**Kick-off: spin-stabilised scientific satellite with its test stand**

Our research customer wants to try new solar cells and thermal coatings in orbit and to count micrometeoroids. We'll build a polyhedral, spin-stabilised satellite and a stand that rehearses its spin and separation. Volume is two sets a year.

**Satellite**
- Stowed, it fits a cylinder 1,250 mm across and 950 mm high, and weighs at most 80 kg.
- The launcher's flange is given: 200 mm across, 20 degree flanks, 168 mm register. Launch brings 8 g along the axis.
- It is released at 200 rpm and must stay stable without control. Spin inertia leads both others by at least 5%, and the centre of mass lies within 1 mm of the axis.
- It carries at least 100 trial cells and 50 coating samples, each sample reporting its own temperature. It also reports the directions of sun and earth.
- The load is 10 W at 14.4 V, with the sun from any side. Orbits last 90 minutes, up to 35 of them in shadow.
- It stores 64 bit/s for 90 minutes and replays that within 4 minutes. The customer's radiation rule bars semiconductor memory for stored data.
- Telemetry is on 137.56 MHz and commands on 148.25 MHz, at any attitude.
- Any one lifting point carries the whole satellite.
- Battery and data store come out without breaking a bond.

**Stand**
- It bolts to our bed's M12 T-slots, inside the guarded cell, and takes 48 V at up to 12 A.
- It reaches 200 rpm within 60 s, and stops within 15 s even if power fails.
- While turning, it releases the satellite and parts it from the flange by at least 200 mm. It repeats this without consumables.

We have the usual instrument-maker's machine, sheet-metal, bonding and electronics shops, with outside suppliers for castings, forgings, mouldings, printing, grinding, plating and heat treatment.

# The design

**Sun from every side, on a body that spins**

Two demands shape the body: power from any sun direction, and a spin axis with the largest inertia. A plain octagonal drum with cells on its sides gives nothing when the sun lies along the axis. So I fold each side into three facets: a 300 mm high belt, and above and below it a 250 mm slope at 40 degrees to the axis. Eight such modules stand round the body, with narrow fillets between them.

Four alternate modules carry power cells, six 3 W panels each. With the sun on the axis, the eight slope panels at that end would give only 8 × 3 × sin 40° = 15.4 W, too little for an orbit with 35 minutes of shadow. Two more modules therefore carry power cells on their slopes, four panels each, which makes it 12 × 3 × sin 40° = 23.1 W. With the sun square to the axis, the mean over a turn is 4/π × (6 + 18 cos 40°) = 25.2 W.

Two opposite modules carry the 116 trial cells and the sun and earth sensors. The last two are plain but for the power cells on their slopes. Their belt sheets are 2 mm thick against 1.5 mm elsewhere, because weight at right angles to the experiments helps the inertia ratio. Four fillets hold 64 coating samples. A detector in the top deck counts micrometeoroids by the charge that each impact leaves on an insulated target.

At 535 mm radius and 200 rpm everything is pulled outward at 24 g. An experiment panel pulls with 390 N, or about 98 N on each of its four corner screws. A single 1.5 mm sheet would bulge by millimetres and spoil the sensors' aim. I bond 11 mm of honeycomb and a 0.5 mm backing behind it, which makes the backed area about 190 times as stiff: (1.5 × 0.5 / 2) × 12² against 1.5³ / 12. I estimate a bulge of 0.2 to 0.3 mm, still to be tested.

Each sample stands on a thin polyimide tube. The tube conducts about 0.12 × 4.4 mm² / 2.7 mm = 0.0002 W/K, while a black face radiates about 0.005 W/K. A black sample therefore reports its coating's temperature, not the hull's. The thermistor's wires and the bright back leak heat too, and a metallic coating radiates far less, so the error has yet to be worked out for each coating.

**A straight path from flange to walls**

Inside stands a square column of four sandwich walls between a floor and a top deck. I could screw the separation ring into the floor's inserts, but launch load would then cross the honeycomb. Instead a 10 mm cross-shaped plate of 7075 lies under the floor, and twelve M4 screws pass through it into the walls' solid edge bars. At 8 g the ring takes 69 × 8 × 9.81 = 5.4 kN, or 1.35 kN on each arm. Over the 59 mm from ring edge to wall that bends the 124 × 10 mm arm to 39 MPa.

A shelf at mid-height carries the data store above and the battery below, both on the axis. Eight electronics boxes hang outside the walls. The wiring loom runs round the equator between them, with a plugged branch to each module, and passes the walls through bushes wide enough for a plug.

At two sets a year nothing earns a mould or die. Skins are 5052 sheet, laser-cut, folded, and drilled from a master so that modules interchange. Ribs and the ring plate are routed, the ring is turned, and boxes are milled from solid.

**An orbit of data without semiconductors**

Ninety minutes at 64 bit/s is 346,000 bits. Magnetic cores at one per square millimetre would fill more than 18 boards of 170 × 110 mm. An endless tape needs one case 226 mm across, with four feet beyond that.

Two motors share one 3.175 mm capstan. A hysteresis motor at 4,125 rpm, reduced 68.8 to 1 by film belts, turns it at 60 rpm for recording. A DC motor, reduced 2.72 to 1, turns it at 1,840 rpm for playback. Wrap springs let either overrun the other. Tape runs at 10 mm/s and 306 mm/s, so 61 m lasts 102 minutes and replays in 200 s. The record motor's 0.2 mN m becomes 14 mN m at the capstan before losses, and playback has 2.7 mN m rated. The drag of the endless pack has to be measured against that.

**Aerials that hide under the floor**

Four quarter-wave rods, fed a quarter cycle apart, cover all attitudes better than one rod with its null. Each reaches 517 mm and folds under the floor. Its hinge leans 45 degrees, so a 135 degree swing takes it outward and 30 degrees down. The spring gives 0.27 N m folded and 0.115 N m at the end. A damper rated 2 N m at 20 rpm then allows one to three rpm, so an unspun satellite needs roughly 12 s. At 200 rpm the spin throws the rods out harder; the damper's speed, against its limit of 50 rpm, and the blow on the stop must be calculated before release. All four coaxial feeds are cut to 1,200 mm, which delays all four alike.

**Spinning, letting go and catching**

Table and satellite together have about 14.6 kg m². Reaching 200 rpm (20.9 rad/s) in 45 s takes 6.8 N m. A direct-drive motor would need all of that at low speed. A 1.27 N m servo with a 6 to 1 flat belt gives 7.6 N m, and I rate the belt at 7 N m. A spring-applied caliper puts 250 N on the spindle's disc at 120 mm radius: 30 N m, and a stop in 10 s without power.

The spindle runs in two 6016 bearings, 94 mm apart. If the centre of mass is 1 mm off, it pulls with 30 N. At full lift that acts 1.02 m above the upper bearing and loads the lower one with 330 N, little for this size.

A launcher's clamp band is cut at each release, which the brief rules out. Two PTFE-coated shoes on M10 screws close the flanges instead, and eight turns at 300 rpm open them in 1.6 s. Springs would have to store at least 677 N × 0.2 m = 135 J and then throw a heavy satellite that someone must catch. An electric cylinder rated at 1,200 N lifts it under control and sets it down again. A mast on its head stands in a socket of the ring. With 0.4 mm play over 52 mm the satellite can rock by 0.44 degrees, but it can't tip off. Rocked that far, its centre lies another 2.9 mm aside and the lower bearing takes 1.3 kN, against a static rating of about 40 kN. The cylinder's rod then takes 118 N × 0.65 m + 677 N × 0.0039 m, or about 80 N m, of the 150 N m it is rated for.

**Putting it together and taking it apart**

Walls go on the floor round the loaded shelf, followed by corner angles, aerials, boxes, top deck, modules in opposite pairs, fillets, and balance washers last. Only the front two corner angles are bonded. Once the outer parts and the deck are off, the rear wall unscrews and frees battery and recorder. The spindle and its bearings are built on the bench, each bearing pushed by its inner ring, and slide into the housing as one.

**Where it stands against the brief**

- Envelope: met, 1,130 mm of 1,250 across the cell trays and 828 mm of 950 from aerial dampers to deck plugs.
- Mass: met. My budget was 66 kg; the pieces with cables add up to nearer 69 kg, of the 80 kg allowed.
- Launcher flange: met, 200 mm, 20 degrees, 168 mm.
- Launch at 8 g: to be tested. I have worked only the ring plate; walls, shelf and the boxes' inserts need their sums first.
- Stability and centre of mass: to be tested. I estimate a 10% inertia lead with the aerials out, and 0.2 mm. One 10.6 g washer at 265 mm shifts the centre by 0.04 mm. The nutation damper's mercury lies low on the stand but spreads along its tube in orbit, so the balancing run must leave a calculated remainder and not trim to zero.
- Experiments: met, 116 cells for 100 and 64 samples for 50. Sun and earth directions are sensed; their accuracy and the impact count are to be tested.
- Power: enough before losses, which are to be tested. The battery rides through shadow easily, 5.8 Wh from 144 Wh. With cells on the four array modules alone, the orbit's mean with the sun along the axis would be 15.4 × 55/90 = 9.4 W before charging losses, below the load. The eight panels on the plain modules' slopes bring it to 23.1 × 55/90 = 14.1 W. Square to the sun it is 15.4 W, and with the sun 40 degrees from the axis (23.1 cos 40° + 7.6 sin 40°) × 55/90 = 13.8 W. Battery and regulator may lose a quarter of that, which leaves 13.8 × 0.75 = 10.4 W; what they do lose is still to be measured. Above 27%, the experiment modules' slopes must carry power cells too. The regulator's six sockets are all taken, so each plain module's lead shares a plug there with its neighbour's, on pins of its own.
- Data: 102 minutes and 200 s by belt ratio, without semiconductor storage; to be tested against the tape's drag.
- Radio at any attitude: pattern to be tested, at 137.56 and 148.25 MHz. The rods are cut for the first, so the aerial network's match for commands at the second must be designed and measured.
- Lifting: met for a pull along the axis. One block with the whole 677 N bends to 65 MPa at its eye-bolt hole, and its two M4 screws see 39 MPa. Hung from one block alone, the satellite tilts by about 25 degrees, and that side pull is to be calculated for the block's screws and their threads in the wall's bar, then tested.
- Battery and store removable: met, though only after much has been unscrewed.
- Bed and supply: met with M12 studs. Spin motor and ejector take up to 6 A each, which is the whole 12 A, so the clamps must not run during the lift. At steady speed the motor takes far less, which leaves room for the brake coil's 0.4 A.
- Spin-up and stop: 45 s and 10 s by calculation; to be confirmed on the first run.
- Parting: 258 mm, with no consumables; the lift at 200 rpm is to be tested.

Two hazards are cured outside the model, at the cell's door and on its hoist. The drum passes 10 mm above the pedestals, so it spins only inside the guard. The door's lock needs current to open. The test cabinet waits until the spin motor's encoder reads standstill, cuts the 48 V and unlocks the door 20 s later, so that even after a broken belt the caliper has stopped the drum. While the door is open, its contact keeps the 48 V off and the caliper holds the drum. The lifted satellite leaves its mast only straight up, in a sling. A latch on the hoist's rail keeps the hook over the spindle for the first 150 mm, because ring and aerial dampers clear the mast only after 118 mm. A load cell above the sling stops the hoist at 80 kg, against 69 kg and the sling, so that a jammed satellite can't jerk free. The stand can't be released until both safeguards are fitted and tried.

design.py (build123d, millimetres) builds the pieces and their assembly, and ends with product, the parts list, where each made piece names the folder of its shop programs. Its other words: bodies: what moves as one, the first standing still; joins: how the copies of a body hold; joints: a tree, each at 0 in the pose drawn; stops: copies that meet at the end of a range; couples: gears, screws, belts and cables; followers: pushed along until they touch; springs: their two ends; cables: drawn only; order: each copy with the way it comes from, and how far; show: about six seconds of the product at work; stands: false if it is held, hung or bolted down; mounted: what a wall, door or bench holds; yearly: how many are made in a year; spec: the ratings, loads, sizes and flows of such a product; drives: what moves each axis; unit: two parts of one bought reducer or screw. Part 1 of 5:

FILE: design.py
import math
from collections import defaultdict

from build123d import *


def sin(degrees):
    return math.sin(math.radians(degrees))


def cos(degrees):
    return math.cos(math.radians(degrees))


def tan(degrees):
    return math.tan(math.radians(degrees))


def polar(radius, angles, about=(0, 0)):
    return [(about[0] + radius * cos(a), about[1] + radius * sin(a)) for a in angles]


def corners(x, y):
    return [(x, y), (-x, y), (-x, -y), (x, -y)]


def quartered(points):
    """The points, and their copies at each quarter turn."""
    return [p for x, y in points for p in ((x, y), (-y, x), (-x, -y), (y, -x))]


# ---- Standard parts: ISO metric coarse threads, ISO 273 medium clearance holes
PITCH = {2: 0.4, 2.5: 0.45, 3: 0.5, 4: 0.7, 5: 0.8, 6: 1, 8: 1.25, 10: 1.5, 12: 1.75}
CLEAR = {2: 2.4, 2.5: 2.9, 3: 3.4, 4: 4.5, 5: 5.5, 6: 6.6, 8: 9, 10: 11, 12: 13.5}
CAP_HEAD = {2: (3.8, 1.5), 3: (5.5, 2.5), 4: (7, 3), 5: (8.5, 4), 6: (10, 5), 8: (13, 6), 10: (16, 8)}  # ISO 4762: across, key
BUTTON_HEAD = {2.5: (4.7, 1.5), 3: (5.7, 2), 4: (7.6, 2.5), 5: (9.5, 3)}  # ISO 7380: across, key
BEARINGS = {"683": (3, 4.3, 7, 3), "684": (4, 5.6, 9, 4), "685": (5, 6.9, 11, 5), "688": (8, 10.6, 16, 5),
            "6016": (80, 94, 125, 22)}  # bore, inner ring, outside, width
# The miniature bearings keep their play: they slide on their journals, and retaining compound holds them in their seats.
# The spindle's slide into H7 seats. Only its upper inner ring is pressed on, at m5; the lower one is clamped against a spacer.
SEATS = {size: round(ring[2] + 0.02, 2) for size, ring in BEARINGS.items()}
JOURNALS = {size: round(ring[0] - 0.01, 2) for size, ring in BEARINGS.items()}
UPPER_JOURNAL = BEARINGS["6016"][0] + 0.02
E_CLIPS = {2.3: (6, 0.6), 3.2: (7, 0.6), 6: (12, 0.7)}  # DIN 6799, by groove: outside, thickness
CLINCH_D, CLINCH = 4.2, (6.3, 1.5, 0.9)  # M3 self-clinching nut: its hole; across, high, shank
PORT_D, SOCKET_BACK, SOCKET_TAIL, SOCKET_FRONT, PLUG_END = 12, 11, 3, 12, 34  # keyed circular connectors, M12 x 1 (IEC 61076-2-101)
SOCKET_BRACKET, BRACKET_PORT_Z, THERMISTOR = (25, 25, 4, 24), 16, (3, 3)  # foot, height, wall, width
THERMISTOR_PAD = (10, 0.5)  # it spreads the bond on a bare panel

# ---- Outer shape
EQUATOR = 950  # above the stand's bed
SIDES = 8
STEP = 360 / SIDES
SKIN_R, MODULE_W, BELT_H, RISE, SLOPE = 534, 300, 300, 191.5, 40
SLOPE_L, END_Z = RISE / cos(SLOPE), BELT_H / 2 + RISE
FILLET_R = SKIN_R * cos(STEP / 2) + MODULE_W / 2 * sin(STEP / 2)
FILLET_HALF = SKIN_R * sin(STEP / 2) - MODULE_W / 2 * cos(STEP / 2)
FILLET_SLOPE = math.degrees(math.atan(tan(SLOPE) * cos(STEP / 2)))
FILLET_L = RISE / cos(FILLET_SLOPE)
FILLET_TAPER = RISE * tan(SLOPE) * sin(STEP / 2) / FILLET_L  # what each side of a triangle loses on 1 mm of its length
TAB_ANGLE = math.degrees(math.acos(cos(SLOPE) * cos(FILLET_SLOPE) * cos(STEP / 2) + sin(SLOPE) * sin(FILLET_SLOPE)))

# ---- Modules
SKIN_T, SKIN_W, BEND_R = 1.5, 298, 3
WINDOW = (256, 276, 10)  # behind the belt panel
LIP_W, LIP_L = 286, 22  # the lips and tabs that carry the fillets
TAB_AT, TAB_W, TAB_L, TAB_SCREW = 170, 24, 17, 11
RIB_X, RIB_T, RIB_DEPTH, RIB_TIP_R = 138, 8, 28, 350
RIB_PORT_R, RIB_LOBE, RIB_HOLE_D = 470, 13, 20
RIB_BELT_HOLES, RIB_SLOPE_HOLES = (-110, -84, -42, 42, 84, 110), range(25, 210, 30)
RAIL = (288, 22, 10)
RAIL_R, BRACKET_R = 363, 361
BRACKET, BRACKET_SPAN = (36, 20, 12), 24
PANEL, PANEL_T, PANEL_SCREW_Y = (296, 292), 1.5, 130
PLAIN_PANEL_T = 2  # heavier, at right angles to the experiments, so that the spin inertia leads both others by a tenth
BACKING, BACKING_HOLE = (254, 270, 10), 12  # honeycomb and a facing, bonded behind each belt panel within the skin's window
SLOPE_PANEL, SLOPE_PANEL_T, SLOPE_PANEL_X, SEAM = (145, 245), 1, 76, 1
BELT_ARRAY, BELT_ARRAY_X, ARRAY_T = (141, 244), 74.5, 1.2
ARRAY_CELLS = (6, 12)  # pairs of 10 x 20 cells
LEAD_D, BELT_LEAD_Y, SLOPE_LEAD_Y, SLEEVE_FLANGE = 4, 105, 30, (10, 0.8)  # holes for the arrays' leads, and their linings
TERMINAL, TERMINAL_Y, TERMINAL_SCREW_X = (40, 10, 10), 131, 5
ARRAY_MODULES, EXPERIMENT_MODULES, PLAIN_MODULES = (0, 2, 4, 6), (1, 5), (3, 7)  # the plain ones have power cells on their slopes

# ---- Experiment facets
CELL = 20
SHORT_TRAY, SHORT_TRAY_AT, SHORT_ROWS = (184, 52, 8), [(5, 114), (5, 57)], 8
SHORT_TRAY_SCREWS, TRAY_EAR = [(87, 18), (87, -18), (-87, 0)], (10, 2)
TRAY_LINK, TRAY_LINK_AT = (12, 4.8, 2), (84, (SHORT_TRAY_AT[0][1] + SHORT_TRAY_AT[1][1]) / 2)
LONG_TRAY, LONG_ROWS, LONG_TRAY_SCREW_X = (280, 48, 12), 13, 100
PATCH_T, PATCH_LEAD_X = 1, 60
SENSOR_AT, SENSOR_DISC, SENSOR_LOBE_R, SENSOR_LOBE, SENSOR_T = (0, -92), (54, 4), 54, 13, 12
SENSOR_SCREWS = polar(SENSOR_LOBE_R, (90, 210, 330))
TELESCOPE_AT, TELESCOPE_D, TELESCOPE_FLANGE, TELESCOPE_ANGLE = (17, 15), 26, (30, 30, 2), 22
SUN_SLITS, SUN_SLIT = [(-13, -17, 0), (22, -19, -30)], (18, 36, 6)  # x, y, angle; size and corner radius
SLIT_PLATE, SLIT_PLATE_AT, LEAD_CLIP_AT, EARTH_STUD_AT = (12, 52, 2), (132, 56), (-112, 132), (-RIB_X, 63)

# ---- Fillets
FILLET_T, FILLET_W, FILLET_WINDOW = 1, 130, (60, 256, 8)
EDGE_HOLE = 4  # for M3, wide enough for the scatter of two modules' folded lips
NOTCH, NOTCH_PITCH = (6, 1.5), 13  # a row of vents along each edge: long, deep
VENT_D, FILLET_VENTS, FRAME_VENT_D, FRAME_VENTS = 2, [(x, -142) for x in (-5, 0, 5)], 2.5, [(0, -89), (0, 89)]
FILLET_SCREWS = [(x, y) for x in (-50, 50) for y in (-131, -44, 44, 131)]
DARK_PLATE, DARK_PLATE_SCREWS_Y = (110, 274, 3), (47, -105)
FRAME, FRAME_LUG = (90, 272, 6), 5
SAMPLE, SAMPLE_T, SAMPLE_POCKET = 31, 1, 32
POCKET_DEPTH, SAMPLE_Z = 4.5, FRAME[2] - SAMPLE_T  # each sample stands clear of its pocket, on a thin polyimide tube
STAND_OFF_L = 6  # under its flange; its end passes the fillet, and keeps the lead off the sheet
FRAME_SAMPLES = [(x, 44.5 * (row - 2.5)) for x in (-20, 20) for row in range(6)]
SMALL_FRAME = [(52, 5), (23, 137)]  # half width, distance up the triangle
SMALL_FRAME_SAMPLES, SMALL_FRAME_SCREWS = [(-20, 27), (20, 27), (0, 71), (0, 114)], [(-28, 60), (28, 60)]
DAMPER_D, DAMPER_WALL, DAMPER_L, DAMPER_OFF = 20, 1, 230, 24  # nutation damper
DAMPER_PLUG, DAMPER_CORE, DAMPER_CLAMP = 4, 14, (28, 44, 8)
DAMPER_FILLET, COUNTER_FILLET = 7, 3
DAMPER_CAP_T, DAMPER_PORT, MERCURY_H = 3, 4, 65  # 10 ml
WEIGHT_D, TRIM_T, COUNTERWEIGHT_T = 40, 8, 16  # fixed weights inside the fillets
FILLET_WEIGHTS = {1: ("Trim weight", "Trim weight"), COUNTER_FILLET: ("Counterweight", "Counterweight"), 5: ("Trim weight", "Counterweight")}  # upper, lower
# Two balancing planes, reached from outside: four seats on the top deck and four under the floor, for stacks of washers
BALANCE_R, BALANCE_ANGLES, BALANCE_WASHER = 265, range(0, 360, 90), (40, 1)
DECK_WASHERS, FLOOR_WASHERS = (1, 6, 0, 0), (0, 0, 1, 6)  # on each seat, for the mercury spread along its tube, as in orbit; the balancing run corrects them

# ---- Sandwich floor, deck and core
FACING_T, CORE_T, BAR_W = 0.5, 11, 16
SANDWICH_T = CORE_T + 2 * FACING_T
DECK_R, DECK_Z = 351, END_Z + RAIL[2]
INSERT_D, SOCKET_INSERT_D, BUSH_D, BUSH_BORE, BUSH_NECK = 17.5, 24, 32, 22, 25  # a plug passes through a bush, beside the leads that are in it
CORE_HALF, CORNER_ANGLE, ANGLE_SCREW_X, ANGLE_SCREWS_Y = 170, (40, 2), 157, (-280, 0, 280)
ANGLE_CORNER, LOOM_POST = CORE_HALF + SANDWICH_T + CORNER_ANGLE[1], (7, 24, 10)  # across, high, stud
WALL = (2 * CORE_HALF, 2 * DECK_Z)
WALL_Y, WALL_BUSH_AT = -CORE_HALF - SANDWICH_T / 2, (0, -18)
WALL_SCREWS_X, PLATE_SCREWS_X, HOIST_SCREWS_X = (-130, 130), (-50, 0, 50), (-50, 50)  # into a wall's bars
WALL_SCREWS, PLATE_SCREWS, HOIST_SCREWS = (quartered([(x, WALL_Y) for x in row]) for row in (WALL_SCREWS_X, PLATE_SCREWS_X, HOIST_SCREWS_X))
HOIST_BLOCK, HOIST_THREAD = (116, 16, 14), 8  # for the sling's four eye bolts (DIN 580 M8)
SHELF_T, SHELF_SCREW_X, SHELF_WINDOWS, SHELF_WINDOW, SHELF_MIDDLE = 10, 100, [(0, 95), (0, -95)], (150, 96, 12), (220, 60, 12)
# Isolation plug, charging plug, test plug, arming plug. The test cabinet's hanging leads end at their plugs, and are left out
TEST_SOCKETS = [(-315, -60), (305, -60), (140, -280), (-250, 130)]
FUSE_AT, FUSE_CAP, FUSE_BACK = (-75, -312), (17, 14), 32
FLOOR_Z = EQUATOR - DECK_Z - SANDWICH_T  # the floor's underside, above the bed

# ---- Electronic units
BOX, BOX_WALL, BOX_PORT_WALL, BOX_FLOOR, BOX_Y = (220, 170, 44), 3, 4, 3, 150
BOX_FLANGE, BOX_FEET, BOX_LID_SCREWS, LID_T = 262, corners(121, 65), corners(105, 80), 1.5
TWO_PORTS, SIX_PORTS, BOX_PORT_Z = (-50, 50), range(-65, 66, 26), 30
BOARD, BOARD_T, BOARD_SCREWS, BOARD_Z = (170, 110), 1.6, [*corners(78, 48), (0, -48)], 12  # the fifth post stands behind the headers
UNITS = [("Regulator", "Distribution"), ("Transmitter", "Network"), ("Encoder", "Experiment"), ("Decoder", "Receiver")]  # upper and lower box of each wall
UNIT_PORTS = {name: TWO_PORTS if name in ("Transmitter", "Receiver", "Decoder") else SIX_PORTS for pair in UNITS for name in pair}
COAX_PORTS = {"Transmitter": [1], "Receiver": [1], "Experiment": [3], "Network": range(6)}
BOARD_PLUGS = {name: [(x, -46 if ports is TWO_PORTS else -34) for x in ports] for name, ports in UNIT_PORTS.items()}

# ---- Battery
CELLS, BATTERY_CELL, CELL_POST_Y, CELL_POST = 12, (21, 76, 100), 22, (5, 8)
BUS_VOLTS = round(1.2 * CELLS, 1)
STACK = CELLS * BATTERY_CELL[0]
END_PLATE, END_PLATE_FOOT_X, END_PLATE_FOOT_Y = (30, 100, 8, 106), 19, 25  # foot, height, wall, width
TIE_RODS, TIE_ROD_L = [(y, z) for y in (-45, 45) for z in (25, 80)], 285
BATTERY_PORT_Z = 55
POST_FUSE, POST_FUSE_X = (18, 12, 9), 8  # its body, and how far from the post that begins
BATTERY_SCREWS = corners(STACK / 2 + END_PLATE_FOOT_X, END_PLATE_FOOT_Y)

# ---- Micrometeoroid detector
DETECTOR_D, DETECTOR_DEPTH, DETECTOR_WALL, DETECTOR_FLANGE = 100, 50, 4, (140, 4)
DETECTOR_SCREWS, DETECTOR_PORT_AT = polar(62, range(45, 360, 90)), (30, 0)
TARGET, TARGET_POST, GRID_T, GRID_PITCH = (80, 2), (24, 12), 1, 12

# ---- Tape recorder. Heights count from the top of its deck.
TAPE_DECK_D, TAPE_DECK_T, PILLAR_H, BASE_T, MOUNT = 176, 8, 44, 8, (20, 15)
BASE_TOP, BASE_D = -TAPE_DECK_T - PILLAR_H, 226
RECORDER_Z = SHELF_T / 2 + MOUNT[1] + BASE_T - BASE_TOP  # above the equator
MOUNTS, PILLARS, RECORDER_PORT_AT = corners(95, 95), polar(80, range(55, 360, 90)), (15, -66)
COVER_R, COVER_H, COVER_T, COVER_BEND, COVER_SCREWS = 90, 100, 3, 4, polar(107, [22.5 + 45 * k for k in range(8)])
SEAL, SEAL_GROOVE = (196, 2), (2.8, 1.55)  # O-ring bore and cord; groove width and depth
REEL_AT, ROLLER_AT, ARM_AT, IDLER_AT = (-42, 0), (37, 0), (37, -28), (32, -54)
RECORD_AT, PLAYBACK_AT, TIMER_AT = (-10, -62), (8, 62), (-30, 64)
CAPSTAN_D, ROLLER_D, ROLLER_CORE_D, PINCH = 3.175, 22.9, 16, 0.03
CAPSTAN_AT = (ROLLER_AT[0] + (ROLLER_D + CAPSTAN_D) / 2 - PINCH, 0)
TAPE_W, TAPE_Z, FILM, BELT_W = 6.35, 19, 0.1, 3  # tape and belts are drawn four times their thickness
REEL_D, REEL_HUB_D, REEL_HUB_H, REEL_FLANGE_T, PACK_D, REEL_TILT = 84, 60, 20, 2, 80, 10
REEL_SEAT_D, REEL_SEAT_DROP, REEL_SEAT_SCREWS, TOMMY_HOLE = 24, 4, [(0, -8), (0, 8)], (2, 6)  # a tommy bar tightens axle, pivot and guide: across, high
GUARD_BORE, GUARD_T, GUARD_Z, GUARD_OPEN = 64, 2, 7, (225, 285)  # degrees; the tape leaves between them
WHEEL_D, PLAYBACK_PULLEY_D = 56, 20.6  # 2.72 to 1
RECORD_PULLEY_D, IDLER_D, IDLER_PINION_D = 4, 34.4, 7  # 68.8 to 1, with the slow pulley
CLUTCH_PULLEY_D, TIMER_PULLEY_D, TIMER_RATIO = 6, 20, 4995  # 16,650 to 1
FIRST_BELT_Z, SECOND_BELT_Z, PLAYBACK_BELT_Z, TIMER_BELT_Z = -14, -22, -31, -46.5
CLUTCH_D, CLUTCH_WIRE, CLUTCH_L, CLUTCH_GRIP = 10, 0.3, 5.4, 0.09
UPPER_BEARING_Z, DUPLEX_Z, LOWER_BEARING_Z = -6, -29.6, -44  # their lower faces
BASKET_R, BASKET_BORE_R, BASKET_FLOOR, BASKET_Z = 37.5, 29.5, 7, -46
DOWEL_SEAT, KEY_SEAT = 2.48, 3.98  # reamed tight for dowels of 2.5 and 4
BEARING_FLOAT = 0.3  # between a sprung outer ring and the lip or spacer that keeps it in
BASKET_WALLS = [(-50, 50), (100, 150)]  # degrees; the belts leave between them
BASKET_SCREWS, BASKET_DOWELS, CAP_SCREWS = polar(33.5, (-38, 38, 136)), polar(33.5, (0, 114)), polar(8, (0, 120, 240))
RECORD_MOTOR, RECORD_BOSS_D, RECORD_SCREWS = (26, 28), 10, polar(18.5, (20, 200))
PLAYBACK_MOTOR, PLAYBACK_SUNK, PLAYBACK_SCREWS = (38, 54), 22, polar(24.5, (-10, 215))
MOTOR_SHIFT, PRELOAD_SPRING = 1, (8.8, 7, 0.6)  # each motor slides that far every way to tension its belts
GEARHEAD, GEARHEAD_SCREWS, CAM_D, CAM_LIFT = (16, 30), polar(5.5, (90, 270)), 14, 0.8
SWITCH, SWITCH_AT, SWITCH_SCREWS = (6, 13, 8), (TIMER_AT[0] - 13, TIMER_AT[1]), [(0, -4), (0, 4)]
ARM_Z, ARM_T, ARM_W, ARM_TAIL = TAPE_Z + 9, 5, 8, 60
ARM_SPRING, ARM_SPRING_L = (3.5, 0.35), 12  # outside, wire; it presses the roller on with 3 N
SPRING_POST, SPRING_POST_AT = (10, 16, ARM_Z + ARM_T + 1), (ARM_AT[0] - 15, ARM_AT[1] + ARM_TAIL + 4)
SPRING_POST_SCREWS = [(0, -5), (0, 5)]
HEAD_D, HEADS_AT, HEAD_IN, GUIDE_D, GUIDE_AT, GUIDE_IN = 12, (46, 60), 0.8, 5, 35, 0.65  # along the tape from the hub, and into its path
HEAD_H, HEAD_TAB, HEAD_SCREWS = 12, (8, 17, 2), [(0, -9), (0, -14)]
HEAD_BLOCK, HEAD_BLOCK_SCREWS = (25, 24, TAPE_Z - 4), [(0, -6), (0, 6)]
PAD_PRESS = 0.3  # how far the heads push the pads back
PAD, PAD_LEAF, PAD_BLOCK, PAD_BLOCK_SCREWS = (4, 5, 2.5), (20, 5, 0.1), (5, 16, TAPE_Z + 7), [(0, 4), (0, 12)]
DRIVE_BOARD_PLUGS = [(-21, -38), (-10, -38), (-1, -38), (10, -38), (12, 38), (31, -20)]  # record motor, two heads, switch, playback motor, loom
DRIVE_BOARD, DRIVE_BOARD_AT, DRIVE_BOARD_SCREWS, SPACER_H = (76, 90), (-32, -4), corners(34, 41), 6

# ---- Aerials, folded under the floor
AERIAL_X, AERIAL_Y, AERIAL_DROP, AERIAL_TILT, AERIAL_SWING = 310, -219, 20, 45, 135
AERIAL_REACH, AERIAL_D, AERIAL_WALL = 517, 6, 0.5  # a quarter wave at 137.56 MHz
AERIAL_MOUNT = (-115, 25, -20, 16)  # from and to, along x and y, about the pivot
AERIAL_SCREWS, FEED_AT, FEED_THREAD = [(-105, -9), (-84, -9)], (290, -162), 20  # a bulkhead socket beside each hinge
FEED_NUT, FEED_L = (18, 6), 1200  # across flats, high; all four coaxial feeds are cut to that one length
ROOT_R, ROOT_T, ROOT_L, ROOT_SOCKET, ROOT_Z, ROOT_BORE = 8, 10, 38, 20, 1, 8.02
PIVOT_DEPTH, PIVOT_COLLAR, PIVOT_RELIEF, PIVOT_SQUARE, CROSS_PIN = 16, 10.4, (13, 19), 6, (2.5, 14)  # over both bearings; relief: across, deep
RETARDER, RETARDER_HUB = (47, 10.3), (12, 11)  # a disc damper, which rides on the pivot's square: across, thick
TORQUE_ARM, TORQUE_POST, TORQUE_POST_AT = (14, 0.8), (7, 35, 8), (48, 9)  # the arm: wide, thick; its post: across flats, high, stud
ARBOR, ARBOR_HEAD, TAG_D, TAG_T, TAG_TAIL = (11, 21), (16, 1.5), 12, 1, (11, 0)
AERIAL_SPRING, AERIAL_COILS, AERIAL_LEGS = (14, 1.4, 1.5), 12, (14, 21)  # mean diameter, wire, pitch
AERIAL_WIND = 235  # degrees that the folded aerial winds its spring: 0.27 N m, and 0.115 N m once it is out
SPRING_PIN_D, SPRING_PIN_AT, SPRING_PIN_SUNK = 2.5, (14, 0), 7
STOP_D, STOP_AT, STOP_DEPTHS = 4, 17, (12, 8)
LATCH_T, LATCH_R, LATCH_L, LATCH_ROOT, LATCH_H, LATCH_FOOT, LATCH_SCREW = 0.3, 1.2, 24, 11, 9, 19, (-18.5, 2)
CATCH_AT, CATCH, CATCH_PIN, CATCH_STROKE = (-100, -220), (22, 34), (4, 40), 18  # pin puller: case; pin, and its length under the floor
CATCH_NOSE = SANDWICH_T - 1
RESET_THREAD = (2.5, 6)  # in the pin's tip: a draw screw, put up through the saddle, pulls the pin out again
SADDLE, SADDLE_FOOT, SADDLE_SLOT, SADDLE_SCREWS = (-8, 17, 46, 12), (56, 6), 7, [(0, -22), (0, 22)]  # from and to in y about the pin, deep, thick

# ---- Separation joint
JOINT_Z, RING_D, RING_BORE, VEE_D, VEE_RIM, VEE_ANGLE = 544, 180, 168, 200, 4, 20
RING_FLANGE, RING_SCREWS, RING_RECESS_D, RING_PILOT = (234, 7), polar(107, range(15, 360, 30)), 160, (170, 4)
RING_PLATE_D, RING_PLATE_T, RING_ARM, PLATE_DOWELS = 240, 10, (124, 186), [(-150, 0), (150, 0)]
RING_TOP = FLOOR_Z - RING_PLATE_T - JOINT_Z
DOWEL_FIT, DOWEL_SLOT, RING_WEB_T = 4.02, 6, 7  # one dowel enters a round hole, the other a slot that long
RING_WEB_Z = RING_TOP + RING_PILOT[1] - RING_WEB_T  # its underside
RING_SOCKET, RING_SOCKET_WALL = (50, 66), 3  # for the ejector's mast: bore, deep
FLOOR_APERTURE = RING_SOCKET[0] + 2 * RING_SOCKET_WALL + 2
KEY_AT, HEAD_KEY_AT, KEY_PIN, KEY_SUNK, KEY_HOLE = (0, -89), (0, 54), (4, 11), 6, (4.4, 7)  # the hole, and its countersink
SEPARATION_SWITCHES, SEPARATION_SWITCH = [(-72, 0), (72, 0)], (16, 18)  # in the ring's web, over the adapter's spigot
SPIGOT, ADAPTER_BORE = (158, 10), 135  # the spigot's tip, and its height
ADAPTER_PILOT, ADAPTER_FLOOR, ADAPTER_SCREWS = (84, 8), 12, polar(60, range(0, 360, 60))
LIFT, PLUNGER_D, PLUNGER_HEAD, PLUNGER_SCREWS = 260, 40, (124, 12.5), polar(13, range(45, 360, 90))
HEAD_GAP = 2  # under the ring's web with the ejector home, so that the ring sits on the adapter alone
MAST, MAST_TIP, MAST_BORE, PLUNGER_DISH = (RING_SOCKET[0] - 0.4, 52), (41, 12), 37, 5  # on the head: across, high; its taper likewise
EJECTOR, EJECTOR_FLANGE, EJECTOR_SCREWS = (54, 392), (84, 8), polar(35, range(45, 360, 90))  # an electric cylinder: across, and how far it hangs
EJECTOR_NOSE, EJECTOR_PORT_AT, EJECTOR_PORT_D = 52, (0, -54), 16  # its socket hangs from an ear, through adapter and drum top
CLAMP_ANGLES, SHOE_PLAY = (45, 225), 0.03  # between the steady posts
SHOE_R, SHOE_W, SHOE_H, SHOE_TRAVEL, CLAMP_BOLT_L = (92, 145), 100, 28, 12, 43
SHOE_NUT, SHOE_NUT_SCREWS, SHOE_NUT_SINK, SHOE_NOTCH_R = (44, 24, 16), [(-15, 0), (15, 0)], (10, 5.5), 6  # a block: wide, high, thick
GUIDE_FROM, GUIDE_BACK, GUIDE_WALL, GUIDE_SCREWS = 108, SHOE_R[1] + SHOE_TRAVEL, 12, [(x, y) for x in (120, 150) for y in (-56, 56)]
CLAMP_MOTOR, CLAMP_FLANGE, CLAMP_MOTOR_SCREWS, CLAMP_PORT_R = (40, 95), (24, 72, 5), [(0, -28), (0, 28)], 290

# ---- Stand
SOLE, SOLE_FROM, ANCHOR_X, ANCHOR_IN = (274, 244, 40), 174, 55, 15
PEDESTAL, PEDESTAL_WALL, PEDESTAL_R, PEDESTAL_TOP, PEDESTAL_SLOPE = (216, 180), 6, 290, 220, 25
CAP_T, HOOD_T, HOOD_BEND, HOOD_Z, HOOD_ROW_Z = 4, 2, 3, 98, 108
HOOD_BACK = 78  # its sides end short of the pedestal's back, to clear the press brake's ram
STRAP_W, FRONT_STRAP_X, SIDE_STRAP_Y = 20, range(-96, 97, 48), range(-70, 71, 35)
HOOD_LIP, HOOD_LIP_Z, HOOD_LIP_SCREWS = (210, 32, 8), 244, [(-96, -3), (96, -3)]  # wide, high, and its corners' chamfer
HOOD_FRONT_SCREWS, HOOD_SIDE_SCREWS = [(-55, 220), (55, 220), (-96, 172), (96, 172)], [(-55, 228), (70, 172)]
CONNECTOR_ANGLE, CONNECTOR_ANGLE_X, STAND_PORTS = (40, 4, 68), 72, (-14, 14)  # on the right pedestal's strap: leg, wall, long
SPIDER_R, SPIDER_T, SPIDER_SCREWS = 196, 20, quartered([(-70, -185), (70, -185)])
HOUSING_D, HOUSING_H, HOUSING_FLANGE, HOUSING_SCREWS = 150, 140, (224, 15), polar(101, range(15, 360, 60))
HOUSING_HEAD, HOUSING_RELIEF, SPINDLE_RELIEF = (184, 14), 126, 79.4  # its upper flange; bore and shank between the bearings
HOUSING_Z, HOUSING_FLOOR, HOUSING_SPIGOT = SOLE[2] + SPIDER_T, 20, (130, 5)
SPINDLE_FLANGE, SPINDLE_SCREWS, SPINDLE_BORE, PILOT_D = (150, 34), polar(58, range(30, 360, 60)), 64, 80  # the flange is also its pulley
SPINDLE_WASHER, WASHER_SCREWS = (92, 6), polar(36, range(45, 360, 90))
SPINDLE_SPRING, SPINDLE_SHORT = (124, 113, 4), 0.3  # a wave spring on the upper outer ring; the spindle ends short of its washer
BRAKE_DISC, HUB_SPACER_T = (270, 5), 20  # between the spindle's flange and the drum
CALIPER_FROM, CALIPER_THROAT, CALIPER_BACK, CALIPER_W, CALIPER_JAW = 105, 140, 186, 44, 13  # from the spin axis; wide; a jaw's thickness
CALIPER_FOOT_T, CALIPER_SCREWS, SOLENOID = 10, [(x, y) for x in (150, 176) for y in (-31, 31)], (42, 45)
BRAKE_PAD, BRAKE_PAD_R, BRAKE_GAP = (26, 2), 120, 0.4  # the gap on each side of the disc while it is released
SPIN_MOTOR, SPIN_MOTOR_R, SPIN_MOTOR_ANGLE, SPIN_SHAFT, SPIN_PILOT = (60, 105), 150, 45, (14, 30), (50, 3)  # 60 mm servo flange
SPIN_MOTOR_SCREWS, SPIN_SHIFT = polar(35, range(45, 360, 90)), 3  # it slides that far either way to tension the belt
MOTOR_PLATE, MOTOR_PLATE_SCREWS, MOTOR_PLATE_BORE = (80, 8), polar(84, range(0, 360, 60)), 112
SPIN_PULLEY, SPIN_BELT, SPIN_BELT_Z = (25, 30), (20, 1), 228  # 6 to 1
SLIP_RING, SLIP_RING_FLANGE, SLIP_RING_SCREWS, SLIP_RING_SQUARE = (45, 34), (70, 3), polar(29, (0, 120, 240)), 16
DRUM_R, DRUM_FLAT, DRUM_Z, DRUM_TOP, DRUM_PLATE_T = 378, 250, 275, 504, 20
DRUM_H = DRUM_TOP - DRUM_Z - 2 * DRUM_PLATE_T
DRUM_WALL_R, DRUM_WALL_T, DRUM_WALL_SCREW_X = 342, 12, 110
JAMB, JAMB_AT = (42, 20), (102, -364)
JAMB_SCREWS_Z = (20, DRUM_H / 2, DRUM_H - 20)  # on the side toward the window
DRUM_HOLES, DRUM_HOLE_D = polar(235, range(45, 360, 90)), 150
DRUM_COUNTERBORE = (11, 6.5)
POST_R, POST_DEPTH, POST_W, POST_FOOT, POST_NECK, POST_PAD, POST_SCREW_X = 338, 70, 94, (150, 12), (46, 12), (108, 10), 62
CUSHION_T = 2  # rubber on the posts, so that the separation ring seats first


# ---- Features that many pieces share
ON, UNDER = (Align.CENTER, Align.CENTER, Align.MIN), (Align.CENTER, Align.CENTER, Align.MAX)
OVER = Rot(X=180)


def facing(point, normal):
    """A place on a face that looks along normal."""
    return Plane(origin=point, z_dir=normal).location


def on(points, z=0, frame=Pos(), down=False):
    """Places at these points of a frame's plane at height z, looking up or down."""
    return [frame * Pos(x, y, z) * (OVER if down else Pos()) for x, y in points]


def shifted(points, by):
    return [(x + by[0], y + by[1]) for x, y in points]


def outline(points, plane=Plane.XY):
    """A sketch through (x, y) or (x, y, corner radius)."""
    with BuildSketch(plane) as sketch:
        Polygon(*[p[:2] for p in points], align=None)
        for x, y, *radius in points:
            if radius:
                fillet(sketch.vertices().sort_by_distance((x, y, 0))[0], radius[0])
    return sketch.sketch


def half_section(*points):
    """The sketch of a turned piece through (diameter, z) or (diameter, z, chamfer)."""
    with BuildSketch(Plane.XZ) as sketch:
        Polygon(*[(p[0] / 2, p[1]) for p in points], align=None)
        for d, z, *size in points:
            if size:
                chamfer(sketch.vertices().sort_by_distance((d / 2, z, 0))[0], size[0])
    return sketch.sketch


def holes(places, d, depth, mode=Mode.SUBTRACT):
    """Round holes that go into the face at each place."""
    with Locations(*places):
        Cylinder(d / 2, depth, align=UNDER, mode=mode)


def blind_threads(places, size, depth):
    """Tapped holes, drilled three pitches deeper than their thread."""
    holes(places, size, depth)
    holes(places, size - PITCH[size], depth + 3 * PITCH[size])


def setback(angle, thickness, radius=BEND_R):
    """From the start of a bend to the corner in which its outer faces would meet."""
    return (radius + thickness) * tan(angle / 2)


def flange(corner, angle, length, thickness, radius=BEND_R):
    """The section of a bend and its leg. The corner's frame lies on the outer face, with y pointing over the edge."""
    back, outer = setback(angle, thickness, radius), radius + thickness
    with BuildSketch(Plane(corner * Plane.YZ.location)) as sketch:
        with BuildLine():
            arcs = [CenterArc((-back, -outer), r, 90 - angle, angle) for r in (outer, radius)]
            leg = Vector(cos(angle), -sin(angle)) * (length - back)
            Polyline(arcs[0] @ 0, arcs[0] @ 0 + leg, arcs[1] @ 0 + leg, arcs[1] @ 0)
            Polyline(arcs[0] @ 1, (-back - 1, 0), (-back - 1, -thickness), arcs[1] @ 1)
        make_face()
    return sketch.sketch


def plate(size, thickness, radius, bores=()):
    """A flat rectangle with round corners, and holes given as (diameter, points)."""
    with BuildPart() as part:
        with BuildSketch():
            RectangleRounded(*size[:2], radius) if radius else Rectangle(*size[:2])
        extrude(amount=thickness)
        for d, points in bores:
            holes(on(points, thickness), d, thickness)
    return part.part


def sleeve(outside, bore, length, edge=0):
    """A plain tube or disc on z = 0."""
    ends = (edge,) if edge else ()
    with BuildPart() as part:
        revolve(half_section((bore, 0), (outside, 0, *ends), (outside, length, *ends), (bore, length)), Axis.Z)
    return part.part


def band(wheels, width, thickness=FILM):
    """An endless film round wheels (centre, radius), anticlockwise; a negative radius presses on it from outside."""
    def loop(out):
        rims = [(Vector(centre), radius + out) for centre, radius in wheels]
        spans = []
        for (a, ra), (b, rb) in zip(rims, rims[1:] + rims[:1]):
            side = (b - a).normalized().rotate(Axis.Z, -math.degrees(math.acos((ra - rb) / (b - a).length)))
            spans.append((a + side * ra, b + side * rb))
        edges = []
        for (start, end), (following, _) in zip(spans, spans[1:] + spans[:1]):
            edges += [Edge.make_line(start, end), Edge.make_tangent_arc(end, end - start, following)]
        return Wire(edges)

    with BuildPart() as part:
        extrude(Face(loop(thickness), [loop(0)]), amount=width, dir=(0, 0, 1))
    return part.part


# Frames on a module's or fillet's outer face: x across, y up, z outward.
FLIPS = [Pos(), Rot(Z=180)]
BELT = Plane(origin=(0, 0, 0), x_dir=(1, 0, 0), z_dir=(0, -1, 0)).location
KNEES = [flip * Pos(0, BELT_H / 2) for flip in FLIPS]
SLOPES = [knee * Rot(X=-SLOPE) for knee in KNEES]
LIP_EDGES = [flip * Pos(MODULE_W / 2, 0) * Rot(Z=-90) for flip in FLIPS]
TAB_EDGES = [slope * Pos(0, TAB_AT) * edge for slope in SLOPES for edge in LIP_EDGES]
TAB_HOLES = [edge * Rot(X=-TAB_ANGLE) * Pos(0, TAB_SCREW) for edge in TAB_EDGES]
FILLET_KNEE = BELT_H / 2 + FILLET_T * tan(FILLET_SLOPE / 2)
TRIANGLES = [flip * Pos(0, FILLET_KNEE) * Rot(X=-FILLET_SLOPE) for flip in FLIPS]
MODULE_FACE = Pos(0, -SKIN_R) * BELT
FILLET_FACE = Rot(Z=STEP / 2) * Pos(0, -FILLET_R - FILLET_T) * BELT  # the fillet to the module's right
TAB_SCREWS = [FILLET_FACE.inverse() * Rot(Z=STEP * k) * MODULE_FACE * TAB_HOLES[n] * Pos(0, 0, FILLET_T) for k, n in ((0, 0), (0, 3), (1, 1), (1, 2))]
PANEL_SCREWS = corners(RIB_X, PANEL_SCREW_Y)
BELT_LEADS = [(side * BELT_ARRAY_X, BELT_LEAD_Y) for side in (-1, 1)]
SLOPE_LEADS = [(side * SLOPE_PANEL_X, SLOPE_LEAD_Y) for side in (-1, 1)]
TERMINAL_SCREWS = [(side * TERMINAL_SCREW_X, TERMINAL_Y) for side in (-1, 1)]
PATCH_LEADS = shifted([*SHORT_TRAY_AT, (0, 0)], (PATCH_LEAD_X, 0))
LIP_HOLES = [place for edge in LIP_EDGES for place in on([(y, FILLET_HALF - x) for x, y in FILLET_SCREWS if x > 0], 0, edge * Rot(X=-STEP / 2))]
PANEL_NUTS = [p for at in SHORT_TRAY_AT for p in shifted(SHORT_TRAY_SCREWS, at)] + shifted(SENSOR_SCREWS, SENSOR_AT)
LONG_TRAY_SCREWS = [(-LONG_TRAY_SCREW_X, 0), (LONG_TRAY_SCREW_X, 0)]
EXPERIMENT_LEADS = PATCH_LEADS + shifted([slit[:2] for slit in SUN_SLITS], SENSOR_AT)


# ---- Modules
def make_module_skin():
    """Three facets in one sheet, with lips and tabs for the fillets."""
    with BuildPart() as skin:
        Box(SKIN_W, BELT_H - 2 * setback(SLOPE, SKIN_T), SKIN_T, align=UNDER)
        for knee in KNEES:
            extrude(flange(knee, SLOPE, SLOPE_L, SKIN_T), amount=SKIN_W / 2, both=True)
        for edge in LIP_EDGES:
            extrude(flange(edge, STEP / 2, LIP_L, SKIN_T), amount=LIP_W / 2, both=True)
        for edge in TAB_EDGES:
            extrude(flange(edge, TAB_ANGLE, TAB_L, SKIN_T), amount=TAB_W / 2, both=True)
        with BuildSketch():
            RectangleRounded(*WINDOW)
        extrude(amount=-SKIN_T, mode=Mode.SUBTRACT)
        holes(on(PANEL_SCREWS + [EARTH_STUD_AT]), CLEAR[4], SKIN_T)
        holes([place for slope in SLOPES for place in on(SLOPE_LEADS, 0, slope)], LEAD_D, SKIN_T)
        holes(LIP_HOLES + TAB_HOLES, CLINCH_D, SKIN_T)
    return skin.part


def make_module_rib():
    """x is the distance from the spin axis. The lobe carries the module's socket."""
    outer, knee = SKIN_R - SKIN_T, BELT_H / 2 - SKIN_T * tan(SLOPE / 2)
    inner, inner_knee = outer - RIB_DEPTH, knee - RIB_DEPTH * tan(SLOPE / 2)
    upper = [(outer, knee, BEND_R + 1), (outer - (END_Z - knee) * tan(SLOPE), END_Z), (RIB_TIP_R, END_Z),
             (RIB_TIP_R, inner_knee + (inner - RIB_TIP_R) / tan(SLOPE), 6), (inner, inner_knee, 20),
             (inner, RIB_LOBE, 8), (RIB_PORT_R - RIB_LOBE, RIB_LOBE, 10)]
    middle, middle_knee = (outer + inner) / 2, (knee + inner_knee) / 2
    lightening = [(middle, y) for y in RIB_BELT_HOLES]
    lightening += [(middle - s * sin(SLOPE), side * (middle_knee + s * cos(SLOPE))) for s in RIB_SLOPE_HOLES for side in (-1, 1)]
    with BuildPart() as rib:
        extrude(outline(upper + [(x, -y, *r) for x, y, *r in reversed(upper)]), amount=RIB_T / 2, both=True)
        holes(on(lightening, RIB_T / 2), RIB_HOLE_D, RIB_T)
        holes(on([(RIB_PORT_R, 0)], RIB_T / 2), PORT_D, RIB_T)
        blind_threads([facing((outer, y, 0), (1, 0, 0)) for y in (-PANEL_SCREW_Y, EARTH_STUD_AT[1], PANEL_SCREW_Y)], 4, 11)
        blind_threads([facing((BRACKET_R, side * END_Z, 0), (0, side, 0)) for side in (-1, 1)], 4, 10)
    return rib.part


def make_end_rail():
    with BuildPart() as rail:
        Box(*RAIL, align=ON)
        holes(on([(side * RIB_X, RAIL_R - BRACKET_R) for side in (-1, 1)], RAIL[2]), CLEAR[4], RAIL[2])
    return rail.part


def make_module_bracket():
    """One screw goes down into the rib, the other into the edge of the deck."""
    with BuildPart() as bracket:
        Box(*BRACKET)
        holes(on([(BRACKET_SPAN / 2, 0)], BRACKET[2] / 2), CLEAR[4], BRACKET[2])
        holes([facing((-BRACKET_SPAN / 2, -BRACKET[1] / 2, 0), (0, -1, 0))], CLEAR[4], BRACKET[1])
    return bracket.part


def make_plain_panel():
    return plate(PANEL, PLAIN_PANEL_T, 3, [(CLEAR[4], PANEL_SCREWS)])


def make_array_panel():
    return plate(PANEL, PANEL_T, 3, [(CLEAR[4], PANEL_SCREWS), (LEAD_D, BELT_LEADS), (CLEAR[3], TERMINAL_SCREWS)])


def make_experiment_panel():
    return plate(PANEL, PANEL_T, 3, [(CLEAR[4], PANEL_SCREWS + [EARTH_STUD_AT]), (CLINCH_D, PANEL_NUTS), (CLEAR[3], LONG_TRAY_SCREWS),
                                     (LEAD_D, EXPERIMENT_LEADS), (TELESCOPE_D + 2, shifted([TELESCOPE_AT], SENSOR_AT))])


def make_belt_backing(thickness=FACING_T):
    """The inner facing, or the honeycomb, of an array panel or a plain one. The terminal block stands in its notch."""
    with BuildPart() as layer:
        add(plate(BACKING, thickness, BACKING[2], [(BACKING_HOLE, BELT_LEADS)]))
        with Locations((0, TERMINAL_Y)):
            Box(TERMINAL[0] + 4, TERMINAL[1] + 4, thickness, align=ON, mode=Mode.SUBTRACT)
    return layer.part


def make_experiment_backing(thickness=FACING_T):
    """The inner facing, or the honeycomb, of an experiment panel. It is open at each nut, screw and lead."""
    return plate(BACKING, thickness, BACKING[2], [(BACKING_HOLE, PANEL_NUTS + LONG_TRAY_SCREWS + EXPERIMENT_LEADS),
                                                  (TELESCOPE_D + 4, shifted([TELESCOPE_AT], SENSOR_AT))])


def make_slope_panel():
    """Two of them, end to end, cover what one array would."""
    return plate((SLOPE_PANEL[0], (SLOPE_PANEL[1] - SEAM) / 2), SLOPE_PANEL_T, 2)


def make_cells(size, count, thickness):
    """Glass-covered silicon cells on their printed circuit, with the gaps between them."""
    pitch = [length / n for length, n in zip(size, count)]
    with BuildPart() as array:
        Box(*size, thickness - 0.3, align=ON)
        with BuildSketch(Plane.XY.offset(thickness - 0.3)):
            with GridLocations(*pitch, *count):
                Rectangle(pitch[0] - 0.8, pitch[1] - 0.8)
        extrude(amount=0.3)
    return array.part


def make_patch(rows):
    return make_cells((rows * CELL, 2 * CELL), (rows, 2), PATCH_T)


def make_lead_sleeve(length):
    outside, bore, (rim, rim_t) = LEAD_D - 0.1, LEAD_D - 0.9, SLEEVE_FLANGE
    with BuildPart() as bush:
        revolve(half_section((bore, 0), (outside, 0), (outside, length), (rim, length), (rim, length + rim_t), (bore, length + rim_t)), Axis.Z)
    return bush.part


def make_terminal_block():
    with BuildPart() as block:
        Box(*TERMINAL, align=UNDER)
        holes(on([(x, 0) for x, _ in TERMINAL_SCREWS]), 3, 8)
    return block.part


# ---- Experiment facets
def patch_tray(size, rows):
    """A block with a shallow pocket for two columns of test cells."""
    with BuildPart() as tray:
        with BuildSketch():
            RectangleRounded(*size[:2], 2)
        extrude(amount=size[2])
        with BuildSketch(Plane.XY.offset(size[2])):
            RectangleRounded(rows * CELL + 2, 2 * CELL + 2, 2)
        extrude(amount=-PATCH_T, mode=Mode.SUBTRACT)
        holes(on([(PATCH_LEAD_X, 0)], size[2]), LEAD_D, size[2])
    return tray.part


def make_short_tray():
    with BuildPart() as tray:
        add(patch_tray(SHORT_TRAY, SHORT_ROWS))
        with Locations(*[(side * (SHORT_TRAY[0] - TRAY_EAR[0] + 1) / 2, 0, TRAY_EAR[1]) for side in (-1, 1)]):
            Box(TRAY_EAR[0] - 1, SHORT_TRAY[1], SHORT_TRAY[2], align=ON, mode=Mode.SUBTRACT)
        holes(on(SHORT_TRAY_SCREWS, TRAY_EAR[1]), CLEAR[3], TRAY_EAR[1])
    return tray.part


def make_long_tray():
    with BuildPart() as tray:
        add(patch_tray(LONG_TRAY, LONG_ROWS))
        blind_threads(on(LONG_TRAY_SCREWS, down=True), 3, 7.5)
    return tray.part


def make_tray_link():
    """It is cemented between the two short trays."""
    return plate(TRAY_LINK, TRAY_LINK[2], 1)


def make_sensor_plate():
    """Three lobes on a disc. It aligns the earth telescope and the two sun slits."""
    with BuildPart() as head:
        with BuildSketch() as lobes:
            RegularPolygon(SENSOR_LOBE_R + 2 * SENSOR_LOBE, 3, rotation=90)
            fillet(lobes.vertices(), SENSOR_LOBE)
        extrude(amount=SENSOR_T)
        with BuildSketch() as foot:
            add(lobes.sketch)
            Circle(SENSOR_DISC[0])
            fillet([v for v in foot.vertices() if abs(math.hypot(v.X, v.Y) - SENSOR_DISC[0]) < 0.01 and abs(v.Y) > 0.01], 8)
        extrude(amount=SENSOR_DISC[1])
        with BuildSketch(Plane.XY.offset(SENSOR_T)):
            with Locations(*[Pos(x, y) * Rot(Z=angle) for x, y, angle in SUN_SLITS]):
                RectangleRounded(SUN_SLIT[0] + 0.4, SUN_SLIT[1] + 0.4, SUN_SLIT[2])
        extrude(amount=-SENSOR_T / 2, mode=Mode.SUBTRACT)
        holes(on([slit[:2] for slit in SUN_SLITS], SENSOR_T), LEAD_D, SENSOR_T)
        holes(on([TELESCOPE_AT], SENSOR_T), TELESCOPE_D + 0.2, SENSOR_T)
        holes(on(SENSOR_SCREWS, SENSOR_T), CLEAR[3], SENSOR_T)
    return head.part


def make_earth_sensor():
    with BuildPart() as sensor:
        add(plate(TELESCOPE_FLANGE, TELESCOPE_FLANGE[2], 2))
        revolve(half_section((0, -36), (TELESCOPE_D, -36, 1), (TELESCOPE_D, 0), (TELESCOPE_D + 3, 0), (TELESCOPE_D + 3, 6, 0.5),
                             (TELESCOPE_D - 3, 6), (TELESCOPE_D - 3, 2), (0, 3)), Axis.Z)
    return sensor.part


def make_sun_sensor():
    with BuildPart() as sensor:
        add(plate(SUN_SLIT, SENSOR_T / 2 + 1, SUN_SLIT[2]))
        with Locations((0, 0, SENSOR_T / 2)):
            Box(1.5, 20, 1, align=ON, mode=Mode.SUBTRACT)
    return sensor.part


def make_slit_plate():
    with BuildPart() as slit:
        with BuildSketch():
            RectangleRounded(*SLIT_PLATE[:2], 4)
            SlotOverall(16, 2.5, rotation=90, mode=Mode.SUBTRACT)
        extrude(amount=SLIT_PLATE[2])
        holes(on([(0, -18), (0, 18)], SLIT_PLATE[2]), 5, SLIT_PLATE[2])
    return slit.part


def make_lead_clip():
    """A T-shaped tag, cemented to the panel's edge, to which test leads are tied."""
    half = [(5, 13, 1), (5, -7, 2), (10, -7, 2), (10, -15, 2)]
    with BuildPart() as clip:
        extrude(outline([(-x, y, r) for x, y, r in half] + half[::-1]), amount=1)
    return clip.part


def make_surface_thermistor():
    (d, height), (pad, pad_t) = THERMISTOR, THERMISTOR_PAD
    with BuildPart() as sensor:
        revolve(half_section((0, 0), (pad, 0), (pad, pad_t), (d, pad_t), (d, height), (0, height)), Axis.Z)
    return sensor.part


# ---- Fillets
def fillet_half_width(along):
    """Of a triangle, that far from the corner of its outer face."""
    return FILLET_W / 2 - FILLET_TAPER * (along - setback(FILLET_SLOPE, FILLET_T))


BELT_NOTCHES = [Pos(side * FILLET_W / 2, NOTCH_PITCH * n) for side in (-1, 1) for n in range(-10, 11)]
TRIANGLE_NOTCHES = [Pos(side * fillet_half_width(NOTCH_PITCH * n), NOTCH_PITCH * n) * Rot(Z=side * math.degrees(math.atan(FILLET_TAPER)))
                    for side in (-1, 1) for n in range(1, 18)]


def edge_notches(places, plane=Plane.XY):
    """The sketch of a row of notches, each astride an edge that runs along its y."""
    with BuildSketch(plane) as sketch:
        with Locations(*places):
            Rectangle(2 * NOTCH[1], NOTCH[0])
    return sketch.sketch

def make_plain_fillet():
    back = setback(FILLET_SLOPE, FILLET_T)
    side = [(fillet_half_width(back), back), (fillet_half_width(FILLET_L), FILLET_L)]
    with BuildPart() as sheet:
        Box(FILLET_W, 2 * (FILLET_KNEE - back), FILLET_T, align=UNDER)
        for flip, triangle in zip(FLIPS, TRIANGLES):
            extrude(flange(flip * Pos(0, FILLET_KNEE), FILLET_SLOPE, back + 0.01, FILLET_T), amount=FILLET_W / 2, both=True)
            extrude(outline(side + [(-x, y) for x, y in reversed(side)], Plane(triangle)), amount=-FILLET_T)
            extrude(edge_notches(TRIANGLE_NOTCHES, Plane(triangle)), amount=-FILLET_T, mode=Mode.SUBTRACT)
        extrude(edge_notches(BELT_NOTCHES), amount=-FILLET_T, mode=Mode.SUBTRACT)
        with BuildSketch():
            RectangleRounded(*FILLET_WINDOW)
        extrude(amount=-FILLET_T, mode=Mode.SUBTRACT)
        holes(on(FILLET_SCREWS) + TAB_SCREWS, EDGE_HOLE, FILLET_T)
        holes(on(FILLET_VENTS), VENT_D, FILLET_T)
    return sheet.part


def make_sample_fillet():
    with BuildPart() as sheet:
        add(make_plain_fillet())
        holes(on(SMALL_FRAME_SAMPLES, 0, TRIANGLES[0]), CLEAR[4], FILLET_T)
        holes(on(SMALL_FRAME_SCREWS, 0, TRIANGLES[0]), CLEAR[2.5], FILLET_T)
    return sheet.part


def make_dark_plate():
    return plate(DARK_PLATE, DARK_PLATE[2], 9, [(EDGE_HOLE, FILLET_SCREWS), (CLEAR[4], [(0, y) for y in DARK_PLATE_SCREWS_Y])])


def sample_pockets(points):
    """The sketch of the pockets that keep the coating samples apart."""
    with BuildSketch(Plane.XY.offset(FRAME[2])) as sketch:
        with Locations(*points):
            RectangleRounded(SAMPLE_POCKET, SAMPLE_POCKET, 3.5)
    return sketch.sketch


def make_sample_frame():
    """Each pocket has a hole for its sample's stand-off, in which the thermistor lies."""
    with BuildPart() as frame:
        with BuildSketch() as sketch:
            Rectangle(*FRAME[:2])
            with Locations(*FILLET_SCREWS):
                Rectangle(2 * FRAME_LUG, 2 * FRAME_LUG)
            fillet(sketch.vertices(), 3.2)
        extrude(amount=FRAME[2])
        extrude(sample_pockets(FRAME_SAMPLES), amount=-POCKET_DEPTH, mode=Mode.SUBTRACT)
        holes(on(FILLET_SCREWS, FRAME[2]), EDGE_HOLE, FRAME[2])
        holes(on(FRAME_SAMPLES, FRAME[2]), LEAD_D, FRAME[2])
        holes(on(FRAME_VENTS, FRAME[2]), FRAME_VENT_D, FRAME[2])
    return frame.part


def make_small_frame():
    with BuildPart() as frame:
        extrude(outline([(x, y, 3) for x, y in SMALL_FRAME] + [(-x, y, 3) for x, y in reversed(SMALL_FRAME)]), amount=FRAME[2])
        extrude(sample_pockets(SMALL_FRAME_SAMPLES), amount=-POCKET_DEPTH, mode=Mode.SUBTRACT)
        holes(on(SMALL_FRAME_SAMPLES, FRAME[2]), LEAD_D, FRAME[2])
        holes(on(SMALL_FRAME_SCREWS, FRAME[2]), 2.5, FRAME[2])
    return frame.part


def make_sample():
    """Only its face is coated. Its back stays bright, so that it radiates little to the frame."""
    return plate((SAMPLE, SAMPLE), SAMPLE_T, 3.5)


def make_damper_tube():
    return sleeve(DAMPER_D, DAMPER_D - 2 * DAMPER_WALL, DAMPER_L)


def make_damper_cap():
    """Its tapped port stays open for the weld and the leak test. The mercury goes in afterwards, and a sealing screw closes it cold."""
    plug = DAMPER_D - 2 * DAMPER_WALL - 0.1
    with BuildPart() as cap:
        revolve(half_section((DAMPER_PORT, -DAMPER_PLUG), (plug, -DAMPER_PLUG, 0.5), (plug, 0), (DAMPER_D, 0), (DAMPER_D, DAMPER_CAP_T, 0.5),
                             (DAMPER_PORT, DAMPER_CAP_T)), Axis.Z)
    return cap.part


def make_damper_clamp():
    """A slit collar; y runs inward from the plate that it is screwed to."""
    width, height, thickness = DAMPER_CLAMP
    with BuildPart() as clamp:
        with BuildSketch():
            with Locations((0, height / 2)):
                RectangleRounded(width, height, 2)
            with Locations((0, DAMPER_OFF)):
                Circle(DAMPER_D / 2 + 0.02, mode=Mode.SUBTRACT)
                Rectangle(3.4, height, align=(Align.CENTER, Align.MIN), mode=Mode.SUBTRACT)
        extrude(amount=thickness / 2, both=True)
        blind_threads([facing((0, 0, 0), (0, -1, 0))], 4, 8.5)
        holes([facing((width / 2, height - 5, 0), (1, 0, 0))], CLEAR[3], width / 2)
        holes([facing((-width / 2, height - 5, 0), (-1, 0, 0))], 3, width / 2)
    return clamp.part


def make_trim_weight():
    return sleeve(WEIGHT_D, 4, TRIM_T, 0.5)


def make_counterweight():
    """Two of them stand opposite the filled damper, and a third brings the centre of mass on to the axis."""
    return sleeve(WEIGHT_D, 4, COUNTERWEIGHT_T, 0.5)


def make_balance_washer():
    return sleeve(BALANCE_WASHER[0], CLEAR[4], BALANCE_WASHER[1])


# ---- Sandwich panels: facings bonded to honeycomb and edge bars, with a potted insert at each screw
AERIAL_INSERTS, SADDLE_INSERTS = quartered(shifted(AERIAL_SCREWS, (AERIAL_X, AERIAL_Y))), quartered(shifted(SADDLE_SCREWS, CATCH_AT))
BALANCE_SEATS = polar(BALANCE_R, BALANCE_ANGLES)
FLOOR_FITTINGS = {"Tapped insert": SADDLE_INSERTS + BALANCE_SEATS, "Plain insert": WALL_SCREWS + PLATE_SCREWS + AERIAL_INSERTS,
                  "Dowel insert": PLATE_DOWELS[:1], "Slot insert": PLATE_DOWELS[1:],
                  "Cable bush": SEPARATION_SWITCHES, "Socket insert": quartered([CATCH_AT, FEED_AT])}
DECK_FITTINGS = {"Tapped insert": DETECTOR_SCREWS + BALANCE_SEATS, "Plain insert": WALL_SCREWS + HOIST_SCREWS, "Socket insert": TEST_SOCKETS + [FUSE_AT]}
ANGLE_SCREWS = [(side * ANGLE_SCREW_X, y) for side in (-1, 1) for y in ANGLE_SCREWS_Y]
WALL_FITTINGS = {"Tapped insert": [p for y in (BOX_Y, -BOX_Y) for p in shifted(BOX_FEET, (0, y))] + ANGLE_SCREWS,
                 "Plain insert": [(-SHELF_SCREW_X, 0), (SHELF_SCREW_X, 0)], "Cable bush": [WALL_BUSH_AT]}
FITTING_SIZES = {**dict.fromkeys(("Tapped insert", "Plain insert"), (INSERT_D, CLEAR[4])),  # outside, hole in the facings
                 **dict.fromkeys(("Dowel insert", "Slot insert"), (INSERT_D, DOWEL_SLOT + 0.5)),
                 "Cable bush": (BUSH_D, BUSH_NECK + 0.2), "Socket insert": (SOCKET_INSERT_D, PORT_D + 0.5)}


def sandwich_layer(fittings, wall=False, honeycomb=False, aperture=0):
    """A facing or the honeycomb of an octagonal deck or of a wall."""
    thickness, margin = (CORE_T, BAR_W) if honeycomb else (FACING_T, 0)
    with BuildPart() as layer:
        with BuildSketch():
            if wall:
                Rectangle(WALL[0], WALL[1] - 2 * margin)
            else:
                RegularPolygon(DECK_R - margin, SIDES, major_radius=False, rotation=STEP / 2)
            if aperture:
                Circle(aperture / 2, mode=Mode.SUBTRACT)
        extrude(amount=thickness)
        for fitting, points in fittings.items():
            outside, hole = FITTING_SIZES[fitting]
            holes(on(points, thickness), outside + 0.4 if honeycomb else hole, thickness)
    return layer.part


def make_floor_facing():
    return sandwich_layer(FLOOR_FITTINGS, aperture=FLOOR_APERTURE)


def make_deck_facing():
    return sandwich_layer(DECK_FITTINGS, aperture=DETECTOR_D + 1)


def make_wall_facing():
    return sandwich_layer(WALL_FITTINGS, wall=True)


def make_deck_bar():
    """One side of an octagon, mitred; the module brackets are screwed to its outer face, which is y = 0."""
    outer, inner = DECK_R * tan(STEP / 2), (DECK_R - BAR_W) * tan(STEP / 2)
    with BuildPart() as bar:
        extrude(outline([(-outer, 0), (outer, 0), (inner, BAR_W), (-inner, BAR_W)]), amount=CORE_T / 2, both=True)
        blind_threads([facing((side * (RIB_X - BRACKET_SPAN), 0, 0), (0, -1, 0)) for side in (-1, 1)], 4, 12)
    return bar.part


def make_wall_bar():
    with BuildPart() as bar:
        Box(WALL[0], BAR_W, CORE_T, align=(Align.CENTER, Align.MIN, Align.CENTER))
        blind_threads([facing((x, 0, 0), (0, -1, 0)) for x in WALL_SCREWS_X + PLATE_SCREWS_X], 4, 11)
    return bar.part


def insert(outside, bore):
    """The waist keys it into the potting."""
    with BuildPart() as part:
        revolve(half_section((bore, 0), (outside, 0, 0.3), (outside, 2.5), (outside - 3, 2.5), (outside - 3, CORE_T - 2.5),
                             (outside, CORE_T - 2.5), (outside, CORE_T, 0.3), (bore, CORE_T)), Axis.Z)
    return part.part


def make_tapped_insert():
    return insert(INSERT_D, 4)


def make_plain_insert():
    return insert(INSERT_D, CLEAR[4])


def make_dowel_insert():
    return insert(INSERT_D, DOWEL_FIT)


def make_slot_insert():
    """It is potted with its slot pointing at the round insert, so the second dowel clocks the ring plate whatever their pitch."""
    with BuildPart() as part:
        add(insert(INSERT_D, 0))
        with BuildSketch():
            SlotOverall(DOWEL_SLOT, DOWEL_FIT)
        extrude(amount=CORE_T, mode=Mode.SUBTRACT)
    return part.part


def make_socket_insert():
    return insert(SOCKET_INSERT_D, PORT_D)


def make_cable_bush():
    """Its necks line the holes in both facings."""
    low, top = -FACING_T, CORE_T + FACING_T
    with BuildPart() as bush:
        revolve(half_section((BUSH_BORE, low), (BUSH_NECK, low), (BUSH_NECK, 0), (BUSH_D, 0, 0.3), (BUSH_D, CORE_T, 0.3),
                             (BUSH_NECK, CORE_T), (BUSH_NECK, top), (BUSH_BORE, top)), Axis.Z)
    return bush.part
